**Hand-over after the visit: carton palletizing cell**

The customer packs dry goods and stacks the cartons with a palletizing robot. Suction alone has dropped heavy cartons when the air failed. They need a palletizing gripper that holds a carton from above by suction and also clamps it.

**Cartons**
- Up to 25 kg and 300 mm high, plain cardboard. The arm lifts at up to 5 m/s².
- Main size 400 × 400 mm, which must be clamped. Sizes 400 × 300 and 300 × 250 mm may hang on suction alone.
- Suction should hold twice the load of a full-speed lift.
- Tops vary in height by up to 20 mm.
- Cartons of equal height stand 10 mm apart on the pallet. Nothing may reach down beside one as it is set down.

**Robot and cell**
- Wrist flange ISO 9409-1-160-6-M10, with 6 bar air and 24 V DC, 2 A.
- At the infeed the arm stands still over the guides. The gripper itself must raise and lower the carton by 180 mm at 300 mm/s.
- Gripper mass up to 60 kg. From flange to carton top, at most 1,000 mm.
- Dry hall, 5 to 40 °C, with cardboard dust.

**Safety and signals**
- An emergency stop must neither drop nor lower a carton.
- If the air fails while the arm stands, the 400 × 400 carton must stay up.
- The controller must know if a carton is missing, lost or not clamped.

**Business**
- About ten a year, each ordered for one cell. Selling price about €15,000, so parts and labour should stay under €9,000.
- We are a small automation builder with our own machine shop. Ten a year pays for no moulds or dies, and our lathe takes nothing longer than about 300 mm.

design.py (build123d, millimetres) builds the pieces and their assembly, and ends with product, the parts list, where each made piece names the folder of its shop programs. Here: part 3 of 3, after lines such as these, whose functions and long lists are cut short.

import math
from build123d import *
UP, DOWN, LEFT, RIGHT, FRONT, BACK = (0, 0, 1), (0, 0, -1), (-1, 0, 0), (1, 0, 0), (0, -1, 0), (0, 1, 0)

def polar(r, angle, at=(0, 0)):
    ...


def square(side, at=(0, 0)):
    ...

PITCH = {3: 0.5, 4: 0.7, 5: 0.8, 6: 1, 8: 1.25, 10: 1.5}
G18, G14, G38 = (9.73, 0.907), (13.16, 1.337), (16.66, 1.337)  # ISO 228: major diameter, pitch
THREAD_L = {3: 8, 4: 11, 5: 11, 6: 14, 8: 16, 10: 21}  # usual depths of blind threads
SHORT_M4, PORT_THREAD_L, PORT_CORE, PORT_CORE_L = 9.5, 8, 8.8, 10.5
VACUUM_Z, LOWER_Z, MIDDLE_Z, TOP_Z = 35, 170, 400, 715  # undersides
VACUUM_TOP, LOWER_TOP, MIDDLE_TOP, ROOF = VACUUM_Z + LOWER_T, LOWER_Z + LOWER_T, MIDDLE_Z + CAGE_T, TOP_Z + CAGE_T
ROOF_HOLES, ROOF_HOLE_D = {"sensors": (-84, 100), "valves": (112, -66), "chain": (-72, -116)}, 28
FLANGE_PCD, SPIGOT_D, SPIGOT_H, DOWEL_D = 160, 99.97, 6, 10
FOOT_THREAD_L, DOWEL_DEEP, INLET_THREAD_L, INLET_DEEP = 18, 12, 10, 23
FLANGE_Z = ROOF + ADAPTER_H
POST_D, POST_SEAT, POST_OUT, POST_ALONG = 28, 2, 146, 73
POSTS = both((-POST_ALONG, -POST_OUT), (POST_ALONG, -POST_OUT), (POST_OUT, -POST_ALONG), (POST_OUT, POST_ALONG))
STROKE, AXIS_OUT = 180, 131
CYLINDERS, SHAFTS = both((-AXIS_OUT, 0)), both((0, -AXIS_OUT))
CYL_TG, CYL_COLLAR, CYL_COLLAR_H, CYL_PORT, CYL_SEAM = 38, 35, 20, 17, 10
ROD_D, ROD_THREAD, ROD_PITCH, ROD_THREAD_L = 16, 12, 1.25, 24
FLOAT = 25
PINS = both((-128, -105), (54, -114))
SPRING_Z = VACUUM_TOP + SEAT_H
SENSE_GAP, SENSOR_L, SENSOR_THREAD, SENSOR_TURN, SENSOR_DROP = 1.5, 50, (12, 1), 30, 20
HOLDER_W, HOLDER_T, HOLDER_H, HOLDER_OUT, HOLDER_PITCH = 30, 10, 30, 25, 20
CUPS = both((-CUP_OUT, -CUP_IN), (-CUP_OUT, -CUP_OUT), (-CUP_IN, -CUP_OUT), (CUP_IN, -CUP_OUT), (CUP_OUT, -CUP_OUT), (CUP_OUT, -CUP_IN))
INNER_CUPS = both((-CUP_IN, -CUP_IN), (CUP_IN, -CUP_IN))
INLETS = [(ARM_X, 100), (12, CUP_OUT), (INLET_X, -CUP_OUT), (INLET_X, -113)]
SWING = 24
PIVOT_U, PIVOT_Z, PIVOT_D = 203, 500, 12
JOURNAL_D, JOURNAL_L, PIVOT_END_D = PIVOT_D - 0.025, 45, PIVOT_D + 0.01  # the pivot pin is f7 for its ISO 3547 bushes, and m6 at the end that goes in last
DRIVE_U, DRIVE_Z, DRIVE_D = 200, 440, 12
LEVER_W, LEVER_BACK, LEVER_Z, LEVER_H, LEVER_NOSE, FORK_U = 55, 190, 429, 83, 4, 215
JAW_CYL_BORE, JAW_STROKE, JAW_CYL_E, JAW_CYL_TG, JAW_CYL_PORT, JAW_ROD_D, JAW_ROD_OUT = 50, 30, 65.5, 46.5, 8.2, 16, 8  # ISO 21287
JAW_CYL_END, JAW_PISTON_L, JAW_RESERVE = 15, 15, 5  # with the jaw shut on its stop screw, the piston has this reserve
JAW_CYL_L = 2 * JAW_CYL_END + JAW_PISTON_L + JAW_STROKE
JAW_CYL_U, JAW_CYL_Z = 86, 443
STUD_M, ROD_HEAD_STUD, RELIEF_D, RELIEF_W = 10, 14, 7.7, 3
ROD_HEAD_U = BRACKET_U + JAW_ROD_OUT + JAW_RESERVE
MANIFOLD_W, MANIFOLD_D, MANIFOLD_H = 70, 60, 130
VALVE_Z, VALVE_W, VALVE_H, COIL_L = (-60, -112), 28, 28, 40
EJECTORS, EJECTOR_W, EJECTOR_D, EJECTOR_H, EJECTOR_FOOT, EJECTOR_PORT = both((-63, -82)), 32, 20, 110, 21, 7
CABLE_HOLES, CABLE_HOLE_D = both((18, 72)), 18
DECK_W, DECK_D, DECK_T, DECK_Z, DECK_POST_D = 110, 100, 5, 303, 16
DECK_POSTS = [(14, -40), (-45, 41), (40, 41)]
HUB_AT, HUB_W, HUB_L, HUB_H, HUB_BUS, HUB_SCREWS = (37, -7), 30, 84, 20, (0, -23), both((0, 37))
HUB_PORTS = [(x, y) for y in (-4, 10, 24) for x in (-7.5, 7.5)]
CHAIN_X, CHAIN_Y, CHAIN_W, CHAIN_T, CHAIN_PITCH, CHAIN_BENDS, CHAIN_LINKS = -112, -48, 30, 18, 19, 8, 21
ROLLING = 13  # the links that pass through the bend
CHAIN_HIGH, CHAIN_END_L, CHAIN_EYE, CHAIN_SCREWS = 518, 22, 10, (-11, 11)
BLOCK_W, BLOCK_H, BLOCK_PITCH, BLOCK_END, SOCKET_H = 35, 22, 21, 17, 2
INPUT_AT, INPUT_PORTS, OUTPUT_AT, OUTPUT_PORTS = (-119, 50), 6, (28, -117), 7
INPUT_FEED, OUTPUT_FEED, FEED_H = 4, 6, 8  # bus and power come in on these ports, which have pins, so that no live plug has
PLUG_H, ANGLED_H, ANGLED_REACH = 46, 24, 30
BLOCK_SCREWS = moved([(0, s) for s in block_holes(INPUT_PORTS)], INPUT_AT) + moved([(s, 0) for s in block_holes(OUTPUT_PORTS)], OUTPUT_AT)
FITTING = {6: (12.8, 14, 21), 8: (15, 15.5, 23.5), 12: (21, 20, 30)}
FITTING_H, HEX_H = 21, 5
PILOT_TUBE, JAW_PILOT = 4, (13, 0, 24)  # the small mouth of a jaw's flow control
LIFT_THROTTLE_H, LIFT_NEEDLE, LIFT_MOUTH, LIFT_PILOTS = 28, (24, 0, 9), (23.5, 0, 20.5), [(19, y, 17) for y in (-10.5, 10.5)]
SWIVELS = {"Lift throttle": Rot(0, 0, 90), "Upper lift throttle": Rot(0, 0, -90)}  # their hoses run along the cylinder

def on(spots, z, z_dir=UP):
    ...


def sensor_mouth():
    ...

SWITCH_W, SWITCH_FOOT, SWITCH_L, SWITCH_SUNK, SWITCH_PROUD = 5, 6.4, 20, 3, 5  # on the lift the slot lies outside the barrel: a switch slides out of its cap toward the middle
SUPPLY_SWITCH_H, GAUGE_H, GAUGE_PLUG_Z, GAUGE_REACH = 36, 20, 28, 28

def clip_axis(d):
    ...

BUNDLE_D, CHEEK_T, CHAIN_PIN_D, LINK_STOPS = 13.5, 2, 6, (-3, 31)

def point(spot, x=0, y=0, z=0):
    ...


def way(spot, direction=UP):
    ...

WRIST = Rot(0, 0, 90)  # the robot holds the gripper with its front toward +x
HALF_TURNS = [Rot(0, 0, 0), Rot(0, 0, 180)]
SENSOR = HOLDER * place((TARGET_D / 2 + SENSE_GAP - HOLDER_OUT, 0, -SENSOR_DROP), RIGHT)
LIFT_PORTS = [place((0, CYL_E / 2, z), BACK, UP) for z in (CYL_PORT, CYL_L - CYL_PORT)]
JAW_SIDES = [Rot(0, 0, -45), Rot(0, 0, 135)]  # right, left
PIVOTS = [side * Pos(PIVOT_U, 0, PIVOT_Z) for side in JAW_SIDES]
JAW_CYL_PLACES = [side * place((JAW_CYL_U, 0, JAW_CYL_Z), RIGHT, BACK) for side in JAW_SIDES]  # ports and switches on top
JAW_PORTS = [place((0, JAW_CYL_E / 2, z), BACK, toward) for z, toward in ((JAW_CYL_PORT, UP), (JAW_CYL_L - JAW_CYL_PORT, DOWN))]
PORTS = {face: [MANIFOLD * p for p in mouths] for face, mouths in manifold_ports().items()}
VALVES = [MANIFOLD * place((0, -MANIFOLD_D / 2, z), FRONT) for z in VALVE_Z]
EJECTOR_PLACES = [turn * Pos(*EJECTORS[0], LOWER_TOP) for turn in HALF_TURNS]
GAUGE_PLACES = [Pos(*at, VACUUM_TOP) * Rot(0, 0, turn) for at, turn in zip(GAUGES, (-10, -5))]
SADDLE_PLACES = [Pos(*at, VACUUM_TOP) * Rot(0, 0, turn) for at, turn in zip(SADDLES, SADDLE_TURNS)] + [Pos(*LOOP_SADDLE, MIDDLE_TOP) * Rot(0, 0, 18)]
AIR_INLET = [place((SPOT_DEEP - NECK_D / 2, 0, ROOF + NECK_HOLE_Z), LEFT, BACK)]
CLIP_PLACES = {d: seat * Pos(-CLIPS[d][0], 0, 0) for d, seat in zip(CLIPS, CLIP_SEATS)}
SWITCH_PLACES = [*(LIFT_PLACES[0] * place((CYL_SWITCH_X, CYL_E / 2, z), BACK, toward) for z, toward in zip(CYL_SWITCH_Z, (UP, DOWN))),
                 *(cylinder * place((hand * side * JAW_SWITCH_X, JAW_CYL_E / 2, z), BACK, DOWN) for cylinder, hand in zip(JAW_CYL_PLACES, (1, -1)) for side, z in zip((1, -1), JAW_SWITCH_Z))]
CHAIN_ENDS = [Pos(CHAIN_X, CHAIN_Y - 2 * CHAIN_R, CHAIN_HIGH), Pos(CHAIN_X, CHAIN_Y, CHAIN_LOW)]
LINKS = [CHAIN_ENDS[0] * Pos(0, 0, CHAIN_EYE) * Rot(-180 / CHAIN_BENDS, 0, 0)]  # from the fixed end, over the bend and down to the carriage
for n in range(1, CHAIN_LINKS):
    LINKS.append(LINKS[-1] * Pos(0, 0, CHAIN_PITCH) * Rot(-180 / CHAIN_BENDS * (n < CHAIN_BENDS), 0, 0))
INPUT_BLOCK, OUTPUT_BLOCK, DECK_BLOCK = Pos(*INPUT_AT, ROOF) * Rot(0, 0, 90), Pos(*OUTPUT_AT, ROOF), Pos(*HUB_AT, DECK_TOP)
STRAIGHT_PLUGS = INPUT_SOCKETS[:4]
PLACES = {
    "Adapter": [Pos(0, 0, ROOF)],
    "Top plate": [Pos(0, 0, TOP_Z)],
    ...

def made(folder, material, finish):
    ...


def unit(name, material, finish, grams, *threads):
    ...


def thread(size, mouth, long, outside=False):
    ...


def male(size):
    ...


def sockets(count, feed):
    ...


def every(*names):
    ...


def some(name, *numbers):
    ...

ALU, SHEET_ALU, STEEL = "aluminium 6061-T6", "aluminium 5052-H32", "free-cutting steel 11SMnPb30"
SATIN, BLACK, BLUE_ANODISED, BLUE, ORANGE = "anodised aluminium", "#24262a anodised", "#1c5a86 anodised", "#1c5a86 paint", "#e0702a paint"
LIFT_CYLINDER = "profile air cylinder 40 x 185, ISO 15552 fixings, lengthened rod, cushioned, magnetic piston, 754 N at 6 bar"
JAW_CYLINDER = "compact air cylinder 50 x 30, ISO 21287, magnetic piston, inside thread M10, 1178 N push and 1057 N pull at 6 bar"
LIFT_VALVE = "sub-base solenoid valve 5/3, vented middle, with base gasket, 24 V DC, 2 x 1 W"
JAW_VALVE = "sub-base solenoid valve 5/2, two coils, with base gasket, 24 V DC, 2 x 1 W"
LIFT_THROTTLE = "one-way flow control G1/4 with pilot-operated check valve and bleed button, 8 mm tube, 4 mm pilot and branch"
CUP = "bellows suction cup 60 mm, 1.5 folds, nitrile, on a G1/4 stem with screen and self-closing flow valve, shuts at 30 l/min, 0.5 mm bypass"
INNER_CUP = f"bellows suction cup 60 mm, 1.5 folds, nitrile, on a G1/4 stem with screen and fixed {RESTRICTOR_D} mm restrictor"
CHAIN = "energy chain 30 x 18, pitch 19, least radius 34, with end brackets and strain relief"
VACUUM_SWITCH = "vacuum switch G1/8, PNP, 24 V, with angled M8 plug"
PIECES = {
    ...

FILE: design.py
    "Cover screw": {"bought": "ISO7380 M5x12", "finish": "stainless steel"},
    "Lift cylinder": unit(LIFT_CYLINDER, "aluminium", BLUE, 840, *[thread((6, 1), p, 16) for p in on(square(CYL_TG), 0, DOWN)], *[thread(G14, p, 10) for p in LIFT_PORTS]),
    "Lift cylinder barrel": unit(LIFT_CYLINDER, "aluminium", SATIN, 400),
    "Lift rod": unit(LIFT_CYLINDER, "chromed steel C45", "chrome", 560, thread((ROD_THREAD, ROD_PITCH), Pos(0, 0, LOWER_TOP - MIDDLE_TOP), ROD_THREAD_L, True)),
    "Cylinder screw": {"bought": "ISO4762 M6x30"},
    "Ball bush": unit("linear ball bush 30 x 45 x 64, standard, 1570 N", "bearing steel", "ground steel", 250),
    "Bush housing": made("bush_housing", ALU, "aluminium"),
    "Housing screw": {"bought": "ISO4762 M4x30"},
    "Guide shaft": made("guide_shaft", "hardened shaft steel", "ground steel"),
    "Buffer": made("buffer", "rubber NBR", "black rubber"),
    "Stop cap": made("stop_cap", ALU, BLACK),
    "Shaft screw": {"bought": "ISO4762 M10x30", "finish": "blackened steel"},
    "Stop screw": {"bought": "ISO10642 M10x25", "finish": "blackened steel"},
    "Lower plate": made("lower_plate", ALU, SATIN),
    "Coupling washer": made("coupling_washer", STEEL, "blackened steel"),
    "Coupling nut": made("coupling_nut", STEEL, "blackened steel"),
    "Border": made("border", SHEET_ALU, ORANGE),
    "Border screw": {"bought": "ISO10642 M3x10", "finish": ORANGE},
    "Float bush": unit("flanged linear ball bush 16 x 28 x 70, long, with wiper seals, 1230 N", "bearing steel", "blackened steel", 190),
    "Float bush screw": {"bought": "ISO4762 M4x10", "finish": "blackened steel"},
    "Float pin": made("float_pin", "hardened shaft steel", "ground steel"),
    "Float cap": made("float_cap", STEEL, "blackened steel"),
    "Cap screw": {"bought": "ISO10642 M8x20", "finish": "stainless steel"},
    "Pin screw": {"bought": "ISO10642 M8x25"},
    "Spring seat": made("spring_seat", "acetal (POM)", "black plastic"),
    "Spring": made("spring", "spring steel", "steel"),
    "Cup plate": made("cup_plate", ALU, SATIN),
    "Gasket": made("gasket", "rubber NBR", "black rubber"),
    "Left gasket": made("left_gasket", "rubber NBR", "black rubber"),
    "Right gasket": made("right_gasket", "rubber NBR", "black rubber"),
    "Vacuum lid": made("vacuum_lid", ALU, SATIN),
    "Lid screw": {"bought": "ISO4762 M4x16"},
    "Test plug": unit("blanking plug G1/8 with hexagon head and seal", "brass", "nickel", 12, male(G18)),
    "Cup stem": unit(CUP, "brass", "nickel", 22, male(G14)),
    "Suction cup": unit(CUP, "rubber NBR", "black rubber", 22),
    "Inner cup stem": unit(INNER_CUP, "brass", "nickel", 22, male(G14)),
    "Inner suction cup": unit(INNER_CUP, "rubber NBR", "black rubber", 22),
    "Target pin": made("target_pin", STEEL, "zinc steel"),
    "Target screw": {"bought": "ISO4762 M6x25"},
    "Switch holder": {**made("switch_holder", ALU, "aluminium"), "threads": [thread(SENSOR_THREAD, sensor_mouth(), HOLDER_T)]},
    "Holder screw": {"bought": "ISO4762 M4x25"},
    "Contact switch": unit("inductive proximity switch M12 x 1, flush, 4 mm, PNP, 24 V, with lead", "brass", "nickel", 28, thread(SENSOR_THREAD, Pos(0, 0, SENSOR_L), SENSOR_L, True)),
    "Switch nut": unit("sensor lock nut M12 x 1", "brass", "nickel", 4, thread(SENSOR_THREAD, Pos(0, 0, 4), 4)),
    "Jaw bracket": made("jaw_bracket", ALU, BLUE_ANODISED),
    "Bracket screw": {"bought": "ISO4762 M8x25"},
    "Jaw stop": {"bought": "ISO4017 M6x16"},
    "Jaw stop nut": {"bought": "ISO4035 M6"},
    "Jaw cylinder": unit(JAW_CYLINDER, "aluminium", BLUE, 560, *[thread((8, PITCH[8]), p, THREAD_L[8]) for p in on(square(JAW_CYL_TG), JAW_CYL_L)], *[thread(G18, p, 8) for p in JAW_PORTS]),
    "Jaw rod": unit(JAW_CYLINDER, "stainless steel", "stainless steel", 160, thread((STUD_M, PITCH[STUD_M]), Pos(0, 0, ROD_HEAD_U - JAW_CYL_U), ROD_HEAD_STUD + 2)),
    "Jaw cylinder screw": {"bought": "ISO4762 M8x25"},
    "Rod head": made("rod_head", "phosphor bronze", "bronze"),
    "Pivot bush": unit("flanged composite bush 12 x 14 x 12, flange 20", "mild steel strip with sintered bronze and PTFE lining", "tin-plated steel", 4.9),
    "Jaw lever": made("jaw_lever", ALU, BLACK),
    "Pivot pin": made("pivot_pin", "steel C45", "blackened steel"),
    "Drive pin": {"bought": "ISO2338 12x55", "finish": "blackened steel"},
    "Pin set screw": {"bought": "ISO4026 M4x5"},
    "Grease nipple": unit("cone-headed grease nipple M6, straight", "zinc steel", "zinc steel", 3.1, thread((6, PITCH[6]), Pos(), 5.5, True)),
    "Right jaw": made("right_jaw", SHEET_ALU, ORANGE),
    "Left jaw": made("left_jaw", SHEET_ALU, ORANGE),
    "Jaw pad": made("jaw_pad", "rubber NBR", "black rubber"),
    "Jaw screw": {"bought": "ISO10642 M5x12", "finish": ORANGE},
    "Manifold": made("manifold", ALU, BLACK),
    "Manifold screw": {"bought": "ISO4762 M6x20"},
    "Lift valve": unit(LIFT_VALVE, "aluminium", "aluminium", 110),
    "Lift valve pilot": unit(LIFT_VALVE, "pa6 over copper", "black plastic", 60),
    "Jaw valve": unit(JAW_VALVE, "aluminium", "aluminium", 110),
    "Jaw valve pilot": unit(JAW_VALVE, "pa6 over copper", "black plastic", 60),
    "Valve screw": {"bought": "ISO4762 M4x30", "finish": "blackened steel"},
    "Silencer": unit("flat sintered silencer G1/4", "brass", "brass", 12, male(G14)),
    "Gallery plug": unit("blanking plug G1/4 with seal", "brass", "nickel", 12, male(G14)),
    "Supply switch": unit("pressure switch G1/8, 0 to 10 bar, PNP, 24 V, with lead", "pbt", "black plastic", 30, male(G18)),
    "Fitting 8": unit("push-in fitting G1/8, 8 mm tube, straight, inside hexagon", "brass", "nickel", 14, male(G18)),
    "Fitting 6": unit("push-in fitting G1/8, 6 mm tube, straight, inside hexagon", "brass", "nickel", 12, male(G18)),
    "Air inlet": unit("swivel push-in elbow G3/8, 12 mm tube", "brass", "#5b86c4 plastic", 34, male(G38)),
    "Elbow 8": unit("swivel push-in elbow G1/8, 8 mm tube", "brass", "black plastic", 16, male(G18)),
    "Elbow 6": unit("swivel push-in elbow G1/8, 6 mm tube", "brass", "black plastic", 14, male(G18)),
    "Lift throttle": unit(f"{LIFT_THROTTLE}, swivelled up", "brass", "light grey plastic", 40, male(G14)),
    "Upper lift throttle": unit(f"{LIFT_THROTTLE}, swivelled down", "brass", "light grey plastic", 40, male(G14)),
    "Jaw throttle": unit("one-way flow control G1/8, 6 mm tube, 4 mm branch, swivelling", "brass", "black plastic", 16, male(G18)),
    "Jaw holding valve": unit("one-way flow control G1/8 with pilot-operated check valve and bleed button, 6 mm tube, 4 mm pilot, swivelling", "brass", "black plastic", 24, male(G18)),
    "Ejector": unit("multi-stage vacuum ejector for porous goods, -70 kPa, 180 l/min, with normally open suction valve, blow-off valve, vacuum non-return valve and silencer, 24 V 2 W", "aluminium", BLUE, 190, thread(G18, Pos(-EJECTOR_PORT, 0, EJECTOR_H), 8)),
    "Ejector screw": {"bought": "ISO4762 M4x12"},
    "Vacuum switch": unit(VACUUM_SWITCH, "pbt", "black plastic", 18, male(G18)),
    "Vacuum switch head": unit(VACUUM_SWITCH, "pvc", "#d8c832 plastic", 6),
    "Tie saddle": unit("cable tie saddle, screw fixing M4", "pa6", "white plastic", 2),
    "Saddle screw": {"bought": "ISO7380 M4x8"},
    "Deck post": made("deck_post", ALU, BLACK),
    "Deck": made("deck", ALU, BLACK),
    "Deck post screw": {"bought": "ISO4762 M6x25"},
    "Deck screw": {"bought": "ISO4762 M6x16"},
    "Air splitter": made("air_splitter", ALU, "aluminium"),
    "Splitter screw": {"bought": "ISO4762 M4x12"},
    "Splitter plug": unit("blanking plug G1/8 with seal", "brass", "nickel", 6, male(G18)),
    "Chain anchor": made("chain_anchor", ALU, SATIN),
    "Anchor side screw": {"bought": "ISO4762 M4x8", "finish": "stainless steel"},
    "Chain foot": made("chain_foot", "mild steel S235", "blackened steel"),
    "Fixed chain end": unit(CHAIN, "pa6", "black plastic", 10),
    "Moving chain end": unit(CHAIN, "pa6", "black plastic", 10),
    "Energy chain link": unit(CHAIN, "pa6", "black plastic", 3),
    "Energy chain straight": unit(CHAIN, "pa6", "black plastic", 24),
    "Anchor screw": {"bought": "ISO4762 M4x20"},
    "Foot screw": {"bought": "ISO4762 M4x16"},
    "Input block": unit("fieldbus I/O block IP67, 4 M12 ports, bus in and out, 24 V", "pbt", "dark grey plastic", 170, *sockets(INPUT_PORTS, INPUT_FEED)),
    "Output block": unit("fieldbus I/O block IP67, 5 M12 ports with 0.5 A valve drivers, bus in and out, 24 V", "pbt", "black plastic", 200, *sockets(OUTPUT_PORTS, OUTPUT_FEED)),
    "Deck block": unit("fieldbus I/O block IP67, 6 M8 ports with 0.5 A valve drivers, bus end, 24 V", "pbt", "black plastic", 90),
    "Block screw": {"bought": "ISO4762 M4x30"},
    "Deck block screw": {"bought": "ISO4762 M4x25"},
    "Straight plug nut": unit("moulded M12 plug, straight", "brass", "nickel", 8, thread((12, 1), Pos(), FEED_H, True)),
    "Straight plug": unit("moulded M12 plug, straight", "pa6", "black plastic", 8),
    "Angled plug nut": unit("moulded M12 plug, angled", "brass", "nickel", 8, thread((12, 1), Pos(), FEED_H, True)),
    "Angled plug": unit("moulded M12 plug, angled", "pa6", "black plastic", 9),
    "Angled socket nut": unit("moulded M12 socket, angled", "brass", "nickel", 6, thread((12, 1), Pos(0, 0, FEED_H), FEED_H)),
    "Angled socket": unit("moulded M12 socket, angled", "pa6", "black plastic", 9),
    "Cylinder switch": unit("magnetic cylinder switch, clamps in its slot, PNP, 24 V, with lead", "pa6", "black plastic", 4, thread((3, PITCH[3]), Pos(0, 0, SWITCH_PROUD), SWITCH_SUNK + SWITCH_PROUD)),
    "Switch screw": {"bought": "ISO4026 M3x8"},
}
JAWS, JAW_SHEETS = {"right": 1, "left": 2}, {1: "Right jaw-1", 2: "Left jaw-1"}


def put(names, direction, travel=60):
    return {"put": names, "from": list(direction), "travel": travel}


def drive_in(name, *numbers, travel=40, mate=None):
    """Steps that bring copies in along their own axes, those that come the same way together. mate: the other part of the same bought unit."""
    steps = {}
    for k in numbers or range(1, len(PLACES[name]) + 1):
        steps.setdefault((*way(PLACES[name][k - 1]), k if mate else 0), []).extend(some(name, k) + (some(mate, k) if mate else []))
    return [put(names, key[:3], travel) for key, names in steps.items()]


def swivels(name, *numbers):
    return drive_in(name, *numbers, travel=10)


def reach_in(name, rise):
    """Steps for copies that are brought in from the side, between two plates, and then along z."""
    return [{"put": [copy], "path": [[0, 0, rise], [1.5 * spot.position.X, 1.5 * spot.position.Y, 0]]} for copy, spot in zip(every(name), PLACES[name])]


def slide_switches(*numbers):
    """Each switch is laid on its cylinder and pushed along the slot, from the side of its lead."""
    return [*({"put": some("Cylinder switch", k), "path": [way(SWITCH_PLACES[k - 1], (70, 0, 0)), way(SWITCH_PLACES[k - 1], (0, 0, 20))]} for k in numbers), *drive_in("Switch screw", *numbers, travel=12)]

def jaw_drive(k):
    out, across = way(JAW_SIDES[k - 1], RIGHT), way(JAW_SIDES[k - 1], BACK)
    return {"group": f"jaw drive {k}", "steps": [
        {"put": some("Jaw cylinder", k) + some("Jaw rod", k)}, *slide_switches(2 * k + 1, 2 * k + 2), *swivels("Jaw throttle", k), *swivels("Jaw holding valve", k),
        {"group": f"jaw bracket {k}", "steps": [{"put": some("Jaw bracket", k)}, *drive_in("Pivot bush", 2 * k - 1, 2 * k), *drive_in("Jaw stop nut", k), *drive_in("Jaw stop", k)]},
        put([f"@jaw bracket {k}"], out), *drive_in("Jaw cylinder screw", *range(4 * k - 3, 4 * k + 1)), put(some("Rod head", k), out), put(some("Jaw lever", k), out),
        put(some("Pivot pin", k) + some("Drive pin", k), across), *drive_in("Pin set screw", 2 * k - 1, 2 * k), *drive_in("Grease nipple", 2 * k - 1, 2 * k)]}


def lift_drive(k):
    return {"group": f"lift cylinder {k}", "steps": [
        {"put": [f"{name}-{k}" for name in ("Lift cylinder", "Lift cylinder barrel", "Lift rod")]},
        *swivels("Lift throttle", k), *swivels("Upper lift throttle", k)]}


# Screws, coupling nuts and rod heads go in with medium threadlocker, which isn't drawn
# Not so the cover screws, as it would crack the polycarbonate: they have a nylon patch, and are seated with 0.5 N m
# The lift cylinders fill the cage's height: to change one, the top plate comes off
# The float bushes are tightened with the vacuum plate pushed up, so that they settle on their pins
# The chain is bought snapped together and only hooked to its ends, not built link by link
ORDER = [
    {"put": ["Middle plate-1"]},
    put(some("Ball bush", 1, 2), UP), put(some("Ball bush", 3, 4), UP), put(every("Bush housing", "Chain anchor"), UP, 130), *drive_in("Housing screw"), put(some("Buffer", 1, 2), UP),
    *drive_in("Anchor side screw"), put(["Fixed chain end-1"], BACK, 30), *drive_in("Anchor screw", travel=25), put(["Tie saddle-5"], UP), *drive_in("Saddle screw", 5),
    lift_drive(1), put(["@lift cylinder 1"], UP, 380), lift_drive(2), put(["@lift cylinder 2"], UP, 380), *drive_in("Cylinder screw"), *slide_switches(1, 2),
    jaw_drive(1), put(["@jaw drive 1"], UP, 120), jaw_drive(2), put(["@jaw drive 2"], UP, 120), *drive_in("Bracket screw"),
    put(every("Post"), UP, 300), *drive_in("Post screw", *range(1, 9)),
    put(every("Coupling washer"), DOWN),
    {"group": "deck", "steps": [
        {"put": ["Deck-1"]}, put(["Air splitter-1", "Deck block-1"], UP), *drive_in("Splitter screw"), *drive_in("Deck block screw"),
        *drive_in("Splitter plug"), *drive_in("Fitting 8", 5), *swivels("Elbow 6")]},
    {"group": "vacuum plate", "steps": [
        {"put": ["Cup plate-1"]}, put(every("Gasket", "Left gasket", "Right gasket"), UP), put(["Vacuum lid-1"], UP), *drive_in("Lid screw"),
        put(["Border-3"], (-1, 0, 0)), put(["Border-4"], (1, 0, 0)), *drive_in("Border screw", *range(9, 17)), *drive_in("Test plug"),
        *swivels("Elbow 8", 2, 3, 4, 5), *drive_in("Vacuum switch", mate="Vacuum switch head"), put(some("Tie saddle", 1, 2, 3, 4), UP), *drive_in("Saddle screw", 1, 2, 3, 4),
        put(every("Float pin", "Target pin"), UP), *drive_in("Pin screw"), *drive_in("Target screw"), *drive_in("Inner cup stem", mate="Inner suction cup"),
        *drive_in("Cup stem", mate="Suction cup"), put(every("Spring seat"), UP, 160), put(every("Spring"), UP, 140)]},
    {"group": "carriage", "steps": [
        {"put": ["Lower plate-1"]}, put(every("Float bush"), UP, 80), *drive_in("Float bush screw"),
        put(["Border-1"], (-1, 0, 0)), put(["Border-2"], (1, 0, 0)), *drive_in("Border screw", *range(1, 9)),
        put(every("Deck post"), UP), *drive_in("Deck post screw"), put(["Switch holder-1"], DOWN), *drive_in("Holder screw"), *drive_in("Contact switch"), *drive_in("Switch nut"),
        put(every("Ejector", "Chain foot"), UP, 80), *drive_in("Ejector screw"), *drive_in("Fitting 6", 5, 6),
        put(["Moving chain end-1", "Energy chain straight-1"], BACK, 30), *drive_in("Foot screw", travel=25),
        put(["@deck"], UP), *drive_in("Deck screw"), put(every("Guide shaft"), UP), *drive_in("Shaft screw"),
        put(["@vacuum plate"], DOWN, 100), put(every("Float cap"), UP), *drive_in("Cap screw")]},
    put(["@carriage"], DOWN, 380), *reach_in("Coupling nut", -40), *({"put": [link], "in_place": "opened"} for link in every("Energy chain link")),
    put(every("Stop cap"), UP), *drive_in("Stop screw"),
    {"group": "valve block", "steps": [
        {"put": ["Manifold-1"]}, put(["Lift valve-1", "Lift valve pilot-1"], FRONT), put(["Jaw valve-1", "Jaw valve pilot-1"], FRONT), *drive_in("Valve screw"),
        *drive_in("Gallery plug"), *drive_in("Silencer"), *drive_in("Supply switch"), *swivels("Elbow 8", 1), put(["Air seal-2"], UP)]},
    {"group": "wrist", "steps": [{"put": ["Adapter-1"]}, *drive_in("Adapter dowel")]},
    {"group": "roof", "steps": [
        {"put": ["Top plate-1"]}, put(some("Buffer", 3, 4), DOWN), put(["Air seal-1"], UP), put(["@wrist"], UP), *drive_in("Adapter screw"), *drive_in("Flange screw", travel=200),
        put(["@valve block"], DOWN), *drive_in("Manifold screw"), *drive_in("Fitting 8", 1, 2, 3, 4), *drive_in("Fitting 6", 1, 2, 3, 4)]},
    put(["@roof"], UP, 160), *drive_in("Post screw", *range(9, 17)), *swivels("Air inlet"),
    put(["Input block-1", "Output block-1"], UP), *drive_in("Block screw"),
    *(step for name in ("Straight plug", "Angled plug", "Angled socket") for step in drive_in(name, travel=12, mate=f"{name} nut")),
    *(step for side, k in JAWS.items() for step in (
        {"group": f"jaw {k}", "steps": [{"put": [JAW_SHEETS[k]]}, *drive_in("Jaw pad", 2 * k - 1, 2 * k, travel=5)]}, put([f"@jaw {k}"], way(JAW_SIDES[k - 1], RIGHT)))),
    *drive_in("Jaw screw"), *drive_in("Cover"), *drive_in("Cover screw"),
    *drive_in("Hose clip", mate="Hose clip liner"), *drive_in("Cable clip", mate="Cable clip liner"), *drive_in("Clip washer"), *drive_in("Clip screw"),
]

# Supplies, all from the robot's wrist:
#   air, 6 bar, from the cell's soft-start valve: inlet on the adapter > adapter wall > top plate > manifold > lift valve, jaw valve, and through the chain to the splitter and both ejectors
#   24 V sensors, 0.3 A, and 24 V valves, 0.4 A: in the green bus cable > output block > input block > chain > deck block; each block fuses its own ports
#   earth: a lead to the output block's screw, and so to the top plate; the bus cables' screens end on their plugs' shells
# Output block: lift valve and jaw valve (two 1 W coils each), supply pressure switch, the right jaw's two switches (orange leads)
# Input block: the lift's two switches, the left jaw's two switches (grey leads)
# Deck block: both ejectors (suction-off and blow-off valves, 1 W each), two vacuum switches, contact switch
# A carton is held when both vacuum switches see -0.4 bar, which open inner cups prevent; it is clamped when each jaw's "clamped" switch is on, which is off again at the jaw's empty stop
# The cell's emergency stop cuts 24 V valves: the lift valve vents its hoses and the check valves on the cylinders hold the lift, the jaw valve stays as it is, and the ejectors go on sucking
# If the air fails or a hose comes off, the check valves hold the lift and keep the jaws clamped, and the ejectors' non-return valves shut; the bleed buttons empty the cylinders for service

def fitting(name, k, mouth=None, out=RIGHT):
    spot = PLACES[name][k - 1]
    if name.startswith("Fitting"):
        mouth, out = (0, 0, FITTING_H), UP
    elif name in SWIVELS:
        spot, mouth = spot * SWIVELS[name], mouth or LIFT_MOUTH
    elif not mouth:
        _, high, reach = FITTING[{"Elbow 8": 8, "Air inlet": 12}.get(name, 6)]
        mouth = reach, 0, high
    return {"on": f"{name}-{k}", "by": "fitting", "at": point(spot, *mouth), "out": way(spot, out)}


def lead(copy, at, out):
    return {"on": copy, "by": "lead", "at": at, "out": out}


def switch_lead(k):
    spot = SWITCH_PLACES[k - 1]
    return lead(f"Cylinder switch-{k}", point(spot, SWITCH_L / 2, 0, SWITCH_PROUD / 2), way(spot, RIGHT))


def angled_plug(k, pins=4, name="Angled plug"):
    spot = PLACES[name][k - 1]
    return {"on": "Input block-1" if k == 1 else "Output block-1", "drawn": f"{name}-{k}", "by": f"M12 {pins}", "at": point(spot, ANGLED_REACH, 0, ANGLED_H),
            "out": way(spot), "exit": way(spot, RIGHT), "keyed": "port number on a sleeve"}


def straight_plug(k):
    return {"on": "Input block-1", "drawn": f"Straight plug-{k}", "by": "M12 4", "at": point(STRAIGHT_PLUGS[k - 1], z=PLUG_H), "out": UP, "keyed": "port number on a sleeve"}


def deck_plug(k):
    return {"on": "Deck block-1", "by": "M8 4", "at": point(DECK_BLOCK, *HUB_PORTS[k - 1], HUB_H), "out": UP, "keyed": "port number on a sleeve"}


def gauge_plug(k):
    spot = GAUGE_PLACES[k - 1]
    return {"on": f"Vacuum switch-{k}", "drawn": f"Vacuum switch head-{k}", "by": "M8 4", "at": point(spot, GAUGE_REACH, 0, GAUGE_PLUG_Z), "out": UP, "exit": way(spot, RIGHT)}


def valve_plug(name, k):
    return {"on": f"{name} valve pilot-1", "by": "M8 4", "at": point(VALVES[k], MANIFOLD_W / 2 + COIL_L, 0, VALVE_H / 2), "out": RIGHT, "keyed": "valve number on a sleeve"}


def post_tie(k, angle, z, across):
    return {"tie": f"Post-{k}", "at": [*polar((POST_D + across) / 2, angle, POSTS[k - 1]), z], "along": UP}


def deck_tie(k, angle, z, across=3):
    return {"tie": f"Deck post-{k}", "at": [*polar((DECK_POST_D + across) / 2, angle, DECK_POSTS[k - 1]), z], "along": UP}


def saddle_tie(k):
    saddle = SADDLE_PLACES[k - 1]
    return {"tie": f"Tie saddle-{k}", "at": point(saddle, 0, -11, 13), "along": way(saddle, RIGHT), "row": way(saddle, BACK)}


def clip(name, d):
    return {"by": f"{name} liner-1", "at": point(CLIP_PLACES[d], z=clip_axis(d)), "along": UP}


def from_robot(d):
    x, y, _ = point(CLIP_PLACES[d], z=clip_axis(d))
    return {"by": "open", "at": [x, y, FLANGE_Z + 15], "out": DOWN}


def tube(d, a, b, colour="blue"):
    return {"kind": f"{colour} PU hose {d}x{d - (3 if d > 8 else 2)}", "d": d, "from": a, "to": b}


def hose(name, d, a, b, *run, colour="blue", **holds):
    return {"name": name, "ends": {"a": a, "b": b}, "holds": holds, "runs": [["a", *run, "b"]], "cables": [tube(d, "a", "b", colour)]}


def pilot_hoses(side, outer, inner):
    """Each check valve is opened by the air that goes to the other end of its cylinder. outer, inner: the runs along the lift cylinder."""
    k, lift = JAWS[side], 3 - JAWS[side]
    lower, upper = ([fitting(name, lift, mouth) for mouth in LIFT_PILOTS] for name in SWIVELS)
    return [hose(f"{side.title()} lift lower pilot", PILOT_TUBE, lower[0], upper[1], *outer),
            hose(f"{side.title()} lift raise pilot", PILOT_TUBE, lower[1], upper[0], *inner, colour="white"),
            hose(f"{side.title()} jaw pilot", PILOT_TUBE, fitting("Jaw throttle", k, JAW_PILOT, UP), fitting("Jaw holding valve", k, JAW_PILOT, UP), 100, point(JAW_CYL_PLACES[k - 1], 0, 96, JAW_CYL_L / 2))]


def bus(a, b):
    """The blocks' own system cable: bus and both supplies on six-pin M12 plugs."""
    return {"kind": "6x0.25 screened robot cable with a twisted pair, green", "d": 5.5, "from": a, "to": b,
            "cores": [["24V valves", "1", "1", "brown", 0.4], ["24V sensors", "2", "2", "red", 0.3], ["0V", "3", "3", "blue", 0.3], ["BUS+", "4", "4", "white", 0.05],
                      ["BUS-", "5", "5", "green", 0.05], ["0V valves", "6", "6", "black", 0.4]]}


def sensor(net, a, b, colour="grey", mm2=0.14, d=3):
    return {"kind": f"3x{mm2} cable, {colour}", "d": d, "from": a, "to": b,
            "cores": [["24V sensors", "1", "1", "brown", 0.02], ["0V", "3", "3", "blue", 0.02], [net, "4", "4", "black", 0.01]]}


def coils(first, second, a, b, colour):
    return {"kind": f"3x0.25 cable, {colour}", "d": 4.3, "from": a, "to": b,
            "cores": [[first, "4", "4", "black", 0.05], [second, "2", "2", "white", 0.05], ["0V valves", "3", "3", "blue", 0.1]]}


def vacuum_hoses(name, k, first, second):
    """Two hoses from ejector k, round the plate to zone k; the bow ahead of the first tie takes up the float."""
    turn = HALF_TURNS[k - 1]
    ports = {end: {"on": f"Ejector-{k}", "by": "fitting", "at": point(EJECTOR_PLACES[k - 1], x), "out": DOWN} for end, x in (("e1", -EJECTOR_PORT), ("e2", EJECTOR_PORT))}
    return {"name": name, "ends": {**ports, "z1": fitting("Elbow 8", 2 * k), "z2": fitting("Elbow 8", 2 * k + 1)}, "holds": {"t1": saddle_tie(2 * k - 1), "t2": saddle_tie(2 * k)},
            "runs": [["e1", 230, point(turn, -108, -42, 100), "t1"], ["e2", 230, point(turn, -96, -38, 100), "t1"], ["t1", 91, "t2"], ["t2", *first, "z1"], ["t2", *second, "z2"]],
            "cables": [tube(8, "e1", "z1"), tube(8, "e2", "z2")]}


CHAIN_RUN = round(CHAIN_LINKS * CHAIN_PITCH + 2 * CHAIN_EYE + CHAIN_END_L - 2)
HARNESSES = [{**harness, "after": "Clip screw-2" if harness["name"].endswith("from the robot") else "Angled socket-2"} for harness in (
    hose("Air from the robot", 12, fitting("Air inlet", 1), from_robot(12), 320, [-55, 88, 830], [20, 105, 805], [85, 62, 812], "clip", 30, clip=clip("Hose clip", 12)),
    hose("Left lift down", 8, fitting("Elbow 8", 1), fitting("Upper lift throttle", 1), 102, [-102, 48, 626]),
    hose("Left lift up", 8, fitting("Fitting 8", 1), fitting("Lift throttle", 1), 225, [-62, 90, 655], [-112, 68, 645], "tie", 101, tie=post_tie(7, 255, 560, 8)),
    hose("Right lift down", 8, fitting("Fitting 8", 2), fitting("Upper lift throttle", 2), 195, [60, 0, 648], [105, -42, 625]),
    hose("Right lift up", 8, fitting("Fitting 8", 3), fitting("Lift throttle", 2), 205, [65, -5, 632], [112, -58, 608], "tie", 98, tie=post_tie(3, 115, 560, 8)),
    hose("Left jaw shut", 6, fitting("Fitting 6", 1), fitting("Jaw holding valve", 2), 170, [-72, 74, 590], [-90, 64, 530]),
    hose("Left jaw open", 6, fitting("Fitting 6", 2), fitting("Jaw throttle", 2), 125, [-52, 105, 592], "tie", 80, tie=post_tie(6, 270, 545, 6)),
    hose("Right jaw shut", 6, fitting("Fitting 6", 3), fitting("Jaw holding valve", 1), 235, [72, -5, 614], [88, -85, 610], "tie", 115, [60, -90, 515], tie=post_tie(2, 110, 565, 6)),
    hose("Right jaw open", 6, fitting("Fitting 6", 4), fitting("Jaw throttle", 1), 205, [65, 0, 596], [112, -62, 580], "tie", 72, tie=post_tie(3, 200, 535, 6)),
    *pilot_hoses("left", (234, [-177, 45, 600]), (237, [-161, 37, 560])),
    *pilot_hoses("right", (221, [157, -42, 570]), (220, [125, -35, 570])),
    hose("Near ejector air", 6, fitting("Elbow 6", 1), fitting("Fitting 6", 5), 72),
    hose("Far ejector air", 6, fitting("Elbow 6", 2), fitting("Fitting 6", 6), 130),
    vacuum_hoses("Rear vacuum", 1, (180, [-40, 149, 70], [15, 151, 70]), (96, [-50, 140, 72])),
    vacuum_hoses("Front vacuum", 2, (180, [40, -149, 70]), (180, [40, -140, 72])),
    {"name": "Lift chain",
     "ends": {"air": fitting("Fitting 8", 4), "splitter": fitting("Fitting 8", 5), "bus": angled_plug(1, 6),
              "deck": {"on": "Deck block-1", "by": "M12 6", "at": point(DECK_BLOCK, *HUB_BUS, HUB_H), "out": UP, "fitted_in_place": True}},
     "holds": {**{f"t{n}": post_tie(1, 67, z, BUNDLE_D) for n, z in enumerate((628, 578, 538), 1)}, "t4": deck_tie(1, 215, 264, 5.5),
               "loop": {"tie": "Tie saddle-5", "at": point(SADDLE_PLACES[-1], 0, -11, 15), "along": way(SADDLE_PLACES[-1], RIGHT)},
               "fixed": {"by": "Fixed chain end-1", "at": point(CHAIN_ENDS[0], z=-CHAIN_END_L / 2), "along": UP},
               "moving": {"by": "Moving chain end-1", "at": point(CHAIN_ENDS[1], z=-CHAIN_END_L / 2), "along": UP}},
     "runs": [["air", 120, "t1"], ["bus", 515, [-105, 168, 786], [-70, 135, 790], [-92, 20, 800], [-88, -60, 795], [*ROOF_HOLES["chain"], ROOF], "t1"],
              ["t1", 50, "t2", 40, "t3", 138, [-50, -113, 475], "loop", 92, [-111, -141, 470], "fixed"],
              {"via": ["fixed", CHAIN_RUN, point(LINKS[0]), point(LINKS[CHAIN_BENDS // 2]), point(LINKS[CHAIN_BENDS]), "moving"], "chain": True},
              ["moving", 175, [-75, -36, 200], "splitter"], ["moving", 180, [-78, -53, 198], [-25, -50, 206], "t4", 203, [-5, -58, 305], [-22, -57, 362], [6, -44, 399], "deck"]],
     "cables": [tube(8, "air", "splitter"), bus("bus", "deck")]},
    {"name": "Bus from the robot",
     "ends": {"wrist": from_robot(7), "in": angled_plug(2, 6, "Angled socket"), "earth": {"on": "Block screw-4", "by": "ring M4", "at": [*BLOCK_SCREWS[3], ROOF + BLOCK_H], "out": (*polar(1, 50), 0), "row": UP}},
     "holds": {"clip": clip("Cable clip", 7)}, "runs": [["in", 120, "clip", 30, "wrist"], ["earth", 180, [135, -70, 775], [112, -32, 820], "clip"]],
     "cables": [bus("wrist", "in")], "wires": [["FE", "wrist.7", "earth.1", "1 mm2 green-yellow"]]},
    {"name": "Bus link", "ends": {"out": angled_plug(2, 6), "in": angled_plug(1, 6, "Angled socket")},
     "runs": [["out", 195, [-98, -60, 795], [-95, 5, 790], "in"]], "cables": [bus("out", "in")]},
    {"name": "Left sensors",
     "ends": {"down": switch_lead(1), "up": switch_lead(2), "clamped": switch_lead(5), "open": switch_lead(6), **{f"p{k}": straight_plug(k) for k in (1, 2, 3, 4)}},
     "holds": {"t1": post_tie(7, 0, 570, 6.5), "t2": post_tie(7, 15, 675, 7.2), "fan": {"at": [-90, -42, 828], "along": UP}},
     "runs": [["down", 100, "t1"], ["clamped", 149, [-52, 76, 505], [-100, 80, 545], "t1"], ["open", 140, [-82, 54, 495], "t1"], ["t1", 110, "t2"], ["up", 110, [-112, 55, 625], "t2"],
              {"via": ["t2", 285, [*ROOF_HOLES["sensors"], TOP_Z + 12], [-76, 60, 774], [-76, -10, 780], "fan"], "cover": "ties"},
              *(["fan", 112 + 16 * n, [-106, -22 + 12 * n, 858 + 3 * n], f"p{n + 1}"] for n in range(4))],
     "cables": [sensor("lift down", "p1", "down"), sensor("lift up", "p2", "up"), sensor("left jaw clamped", "p3", "clamped"), sensor("left jaw open", "p4", "open")]},
    {"name": "Valves",
     "ends": {"lift": valve_plug("Lift", 0), "jaws": valve_plug("Jaw", 1), "air": lead("Supply switch-1", point(PORTS["switch"][0], z=SUPPLY_SWITCH_H), RIGHT),
              "clamped": switch_lead(3), "open": switch_lead(4), **{f"p{k}": angled_plug(k + 2) for k in (1, 2, 3, 4, 5)}},
     "holds": {"fan": {"at": [102, -108, 818], "along": [-0.3, 0.87, 0.4]}, "t1": post_tie(3, 185, 680, 9.5), "t2": post_tie(2, 80, 590, 6)},
     "runs": [*([f"p{n + 1}", 140 - 17 * n, [56 + 12 * n, -149, 790 + 3 * n], "fan"] for n in range(5)), ["fan", 182, [101, -68, 805], [114, -67, ROOF], "t1"],
              ["t1", 100, [95, -55, 650], "lift"], ["t1", 135, [100, -60, 612], "jaws"], ["t1", 160, [100, -55, 662], [60, -8, 690], "air"], ["t1", 130, "t2"],
              ["t2", 164, [76, -54, 505], "clamped"], ["t2", 160, [54, -82, 495], "open"]],
     "cables": [coils("lift raise", "lift lower", "p1", "lift", "orange"), coils("jaws shut", "jaws open", "p2", "jaws", "orange"), sensor("air good", "p3", "air", "orange"),
                sensor("right jaw clamped", "p4", "clamped", "orange"), sensor("right jaw open", "p5", "open", "orange")]},
    *({"name": f"Ejector {k} lead", "ends": {"a": deck_plug(port), "b": lead(f"Ejector-{k}", point(EJECTOR_PLACES[k - 1], EJECTOR_PORT + 2, 0, EJECTOR_H), UP)},
       "runs": [["a", long, over, "b"]], "cables": [coils(f"suction off {k}", f"blow off {k}", "a", "b", "black")]}
      for k, port, long, over in ((1, 1, 180, [-15, -55, 380]), (2, 6, 150, [50, 45, 385]))),
    *({"name": f"Vacuum switch {k} lead", "ends": {"a": deck_plug(port), "b": gauge_plug(k)},
       "holds": {"tie": tie}, "runs": [["a", *upper, "tie", lower, [*CABLE_HOLES[k - 1], LOWER_Z + 10], bow, "b"]], "cables": [sensor(f"vacuum good {k}", "a", "b", mm2=0.25, d=4.3)]}
      for k, port, tie, upper, lower, bow in ((1, 5, deck_tie(3, 110, 250, 4.3), (180, [30, 38, 380], [33, 56, 305]), 230, [8, 70, 100]),
                                              (2, 2, deck_tie(1, 280, 250, 4.3), (185, [58, -30, 378], [35, -56, 305]), 260, [-40, -110, 100]))),
    {"name": "Contact switch lead", "ends": {"a": deck_plug(3), "b": lead("Contact switch-1", point(SENSOR, z=SENSOR_L), way(SENSOR))}, "holds": {"tie": deck_tie(2, 90, 270)},
     "runs": [["a", 200, [0, 28, 384], [-48, 56, 310], "tie", 190, [CABLE_HOLES[0][0] - 4, CABLE_HOLES[0][1], LOWER_Z + 10], "b"]], "cables": [sensor("contact", "a", "b")]},
)]

LINK_BEND = 180 / CHAIN_BENDS
JAW_PULL, JAW_PUSH = 1057, 1178  # the cylinder at 6 bar
JAW_ARM = (PIVOT_Z - DRIVE_Z) / 1000  # 63 N m, 183 N at each jaw's pads: at a friction of 0.6 the four pads hold 310 N without the cups
STAGES = [*range(0, STROKE, 2 * CHAIN_PITCH), STROKE]


def lifted(high):
    """Every two pitches, one link leaves the chain's bend and another enters it."""
    rolled = [LINK_BEND * min(max(high / (2 * CHAIN_PITCH) - n, 0), 1) for n in range(ROLLING - CHAIN_BENDS)]
    links = {f"link {n + first}": sign * angle for n, angle in enumerate(rolled) for first, sign in ((1, -1), (CHAIN_BENDS + 1, 1))}
    return {"move": {"lift": high, **links}, "seconds": 0.24, "steady": True}


def on_wrist(item):
    """Takes every point and direction from the gripper's frame to the product's."""
    if isinstance(item, dict):
        return {key: value if key == "pieces" else on_wrist(value) for key, value in item.items()}
    if not isinstance(item, (list, tuple)):
        return item
    if len(item) == 3 and all(isinstance(v, (int, float)) for v in item):
        return way(WRIST, item)
    return [on_wrist(value) for value in item]


GRIPPER = {
    "name": "Palletizing vacuum and clamp gripper",
    "yearly": 10,
    "part_of": "palletizing robot",
    "stands": False,
    "mounted": ["Adapter-1", *every("Flange screw")],
    "pieces": PIECES,
    "bodies": {
        "cage": ["Adapter-1"],
        "carriage": [*every("Lower plate", "Lift rod", "Guide shaft", "Stop cap", "Shaft screw", "Coupling washer", "Coupling nut", "Float bush", "Contact switch", "Switch nut",
                            "Ejector", "Ejector screw", "Deck post", "Deck", "Deck post screw", "Deck screw", "Air splitter", "Splitter screw", "Splitter plug", "Chain foot",
                            "Deck block", "Deck block screw", "Elbow 6", "Stop screw", "Float bush screw", "Foot screw", "Switch holder", "Holder screw"),
                     *some("Border", 1, 2), *some("Border screw", *range(1, 9)), *some("Fitting 6", 5, 6), "Fitting 8-5", "Moving chain end-1", "Energy chain straight-1"],
        "vacuum plate": [*every("Cup plate", "Gasket", "Left gasket", "Right gasket", "Vacuum lid", "Lid screw", "Cup stem", "Suction cup", "Float pin", "Float cap", "Cap screw", "Pin screw", "Spring seat", "Spring",
                                "Inner cup stem", "Inner suction cup", "Target pin", "Target screw", "Vacuum switch", "Vacuum switch head", "Test plug"), *some("Tie saddle", 1, 2, 3, 4), *some("Saddle screw", 1, 2, 3, 4),
                         *some("Border", 3, 4), *some("Border screw", *range(9, 17)), *some("Elbow 8", 2, 3, 4, 5)],
        **{f"{side} jaw": [JAW_SHEETS[k], *(f"{name}-{k}" for name in ("Jaw lever", "Pivot pin", "Drive pin")), *some("Jaw pad", 2 * k - 1, 2 * k),
                           *some("Pin set screw", 2 * k - 1, 2 * k), *some("Grease nipple", 2 * k - 1, 2 * k), *some("Jaw screw", *range(4 * k - 3, 4 * k + 1))]
           for side, k in JAWS.items()},
        **{f"{side} piston": some("Jaw rod", k) + some("Rod head", k) for side, k in JAWS.items()},
        **{f"link {n}": some("Energy chain link", n) for n in range(1, ROLLING + 1)},
    },
    "joins": [
        *([pin, "Adapter-1", "press"] for pin in every("Adapter dowel")),
        *([f"{pin}-{k}", f"Jaw lever-{k}", "press"] for k in (1, 2) for pin in ("Pivot pin", "Drive pin")),
        *([f"Pivot bush-{k}", f"Jaw bracket-{(k + 1) // 2}", "press"] for k in range(1, 5)),
        *([f"Jaw pad-{k}", JAW_SHEETS[(k + 1) // 2], "glue"] for k in range(1, 5)),
        *([buffer, seat, "glue"] for buffer, seat in zip(every("Buffer"), every("Bush housing") + 2 * ["Top plate-1"])),
    ],
    "joints": [
        {"name": "lift", "type": "slide", "on": "cage", "moves": "carriage", "at": [*SHAFTS[0], MIDDLE_TOP], "axis": UP, "range": [0, STROKE]},
        {"name": "float", "type": "slide", "on": "carriage", "moves": "vacuum plate", "at": [*PINS[0], LOWER_Z], "axis": UP, "range": [0, FLOAT], "holds_by": "load"},
        *({"name": f"{side} jaw", "type": "hinge", "on": "cage", "moves": f"{side} jaw", "at": point(PIVOTS[k - 1]), "axis": way(PIVOTS[k - 1], FRONT), "range": [0, SWING]}
          for side, k in JAWS.items()),
        *({"name": f"{side} piston", "type": "slide", "on": "cage", "moves": f"{side} piston", "at": point(JAW_CYL_PLACES[k - 1], z=JAW_CYL_L), "axis": way(JAW_CYL_PLACES[k - 1]), "range": [0, JAW_STROKE - JAW_RESERVE]}
          for side, k in JAWS.items()),
        *({"name": f"link {n + 1}", "type": "hinge", "on": f"link {n}" if n else "cage", "moves": f"link {n + 1}", "at": point(LINKS[n]), "axis": LEFT, "limp": True,
           "range": [stop - LINK_BEND * (n < CHAIN_BENDS) for stop in (LINK_STOPS if n else (0, LINK_STOPS[1]))]} for n in range(ROLLING)),
    ],
    "loops": [{"between": [f"link {ROLLING}", "carriage"], "at": point(LINKS[ROLLING]), "axis": LEFT}] + [{"between": [f"{side} piston", f"{side} jaw"], "type": "slot", "along": UP, "at": point(JAW_SIDES[k - 1], DRIVE_U, 0, DRIVE_Z), "axis": way(JAW_SIDES[k - 1], FRONT)}
              for side, k in JAWS.items()],
    # The lift ends on its buffers, inside the cylinders' cushioning; a jaw shuts on its stop screw and opens to the end of its piston's stroke
    "stops": [
        {"joint": "lift", "at": 0, "between": ["Stop cap-1", "Buffer-1"]},
        {"joint": "lift", "at": STROKE, "between": ["Stop cap-1", "Buffer-3"]},
        {"joint": "float", "at": 0, "between": ["Float cap-1", "Float bush-1"]},
        {"joint": "float", "at": FLOAT, "between": ["Spring seat-1", "Float bush-1"]},
        *({"joint": f"{side} jaw", "at": 0, "between": [f"Jaw lever-{k}", f"Jaw stop-{k}"]} for side, k in JAWS.items()),
    ],
    "springs": [{"copy": spring, "from": ["vacuum plate", [*at, SPRING_Z]], "to": ["carriage", [*at, LOWER_Z]]} for spring, at in zip(every("Spring"), PINS)],
    "drives": [
        {"joint": "lift", "by": ["Lift cylinder-1", "Lift rod-1"], "rated": 1266, "peak": 1508, "speed": 300},  # both cylinders at 6 bar, pulling and pushing
        *({"joint": f"{side} jaw", "by": [f"Jaw cylinder-{k}", f"Jaw rod-{k}"], "rated": JAW_PULL * JAW_ARM, "peak": JAW_PUSH * JAW_ARM, "speed": 60} for side, k in JAWS.items()),
    ],
    "tools": [{"on": "Cup plate-1", "at": [0, 0, 0], "payload_kg": 25}],
    "carries": [{"on": ["Cup plate-1"], "newtons": 370}],  # a 25 kg carton, rising at 5 m/s2; it hangs on the cups of this plate
    "tolerances": {"Pivot pin": {"features": [{"at": [0, 0, JOURNAL_L / 2], "d": JOURNAL_D, "size": [-0.009, 0.009], "ra": 0.4},
                                              {"at": [0, 0, (JOURNAL_L + LEVER_W) / 2], "d": PIVOT_END_D, "size": [-0.003, 0.008]}]}},
    "order": ORDER,
    "harnesses": HARNESSES,
    "show": [
        {"move": {"left jaw": SWING, "right jaw": SWING}, "seconds": 0.6},
        {"move": {"float": FLOAT - 2}, "seconds": 0.6},
        {"move": {"float": 0}, "seconds": 0.5},
        *(lifted(high) for high in STAGES[1:]),
        {"move": {"left jaw": 0, "right jaw": 0}, "seconds": 0.8},
        {"move": {"left jaw": SWING, "right jaw": SWING}, "seconds": 0.8},
        *(lifted(high) for high in STAGES[-2::-1]),
        {"move": {"left jaw": 0, "right jaw": 0}, "seconds": 0.6},
    ],
    "spec": {
        "grams": 48000,
        "volts": 24,
        "work": [{"drive": f"{side} piston", "by": "fluid", "out": f"{side} jaw", "travel": SWING, "newtons": 52000, "rated": JAW_PULL} for side in JAWS],  # 150 N at the pads, which holds the 25 kg by friction
        "loads": [{"in": copy, "bar": 6} for copy in ("Adapter-1", "Manifold-1", "Air splitter-1")],
        "flows": [
            {"of": "air", "bar": 6, "in": point(AIR_INLET[0], z=-INLET_THREAD_L), "out": point(PORTS["chain"][0], z=-PORT_THREAD_L), "bore": 5.5},
            *({"of": "air", "bar": -0.4, "in": [*CUPS[cup], VACUUM_Z + 10], "out": [*inlet, VACUUM_Z + 10], "bore": 4} for cup, inlet in zip((3, 11, 6), INLETS)),
            *({"of": "air", "bar": -0.4, "in": [*INNER_CUPS[cup], VACUUM_Z + 10], "out": [*inlet, VACUUM_Z + 10], "bore": 4} for cup, inlet in zip((1, 3, 0, 2), INLETS)),
        ],
        "mates": [["Adapter-1", f"PCD {FLANGE_PCD}"]],
    },
}
product = {**on_wrist(GRIPPER)}
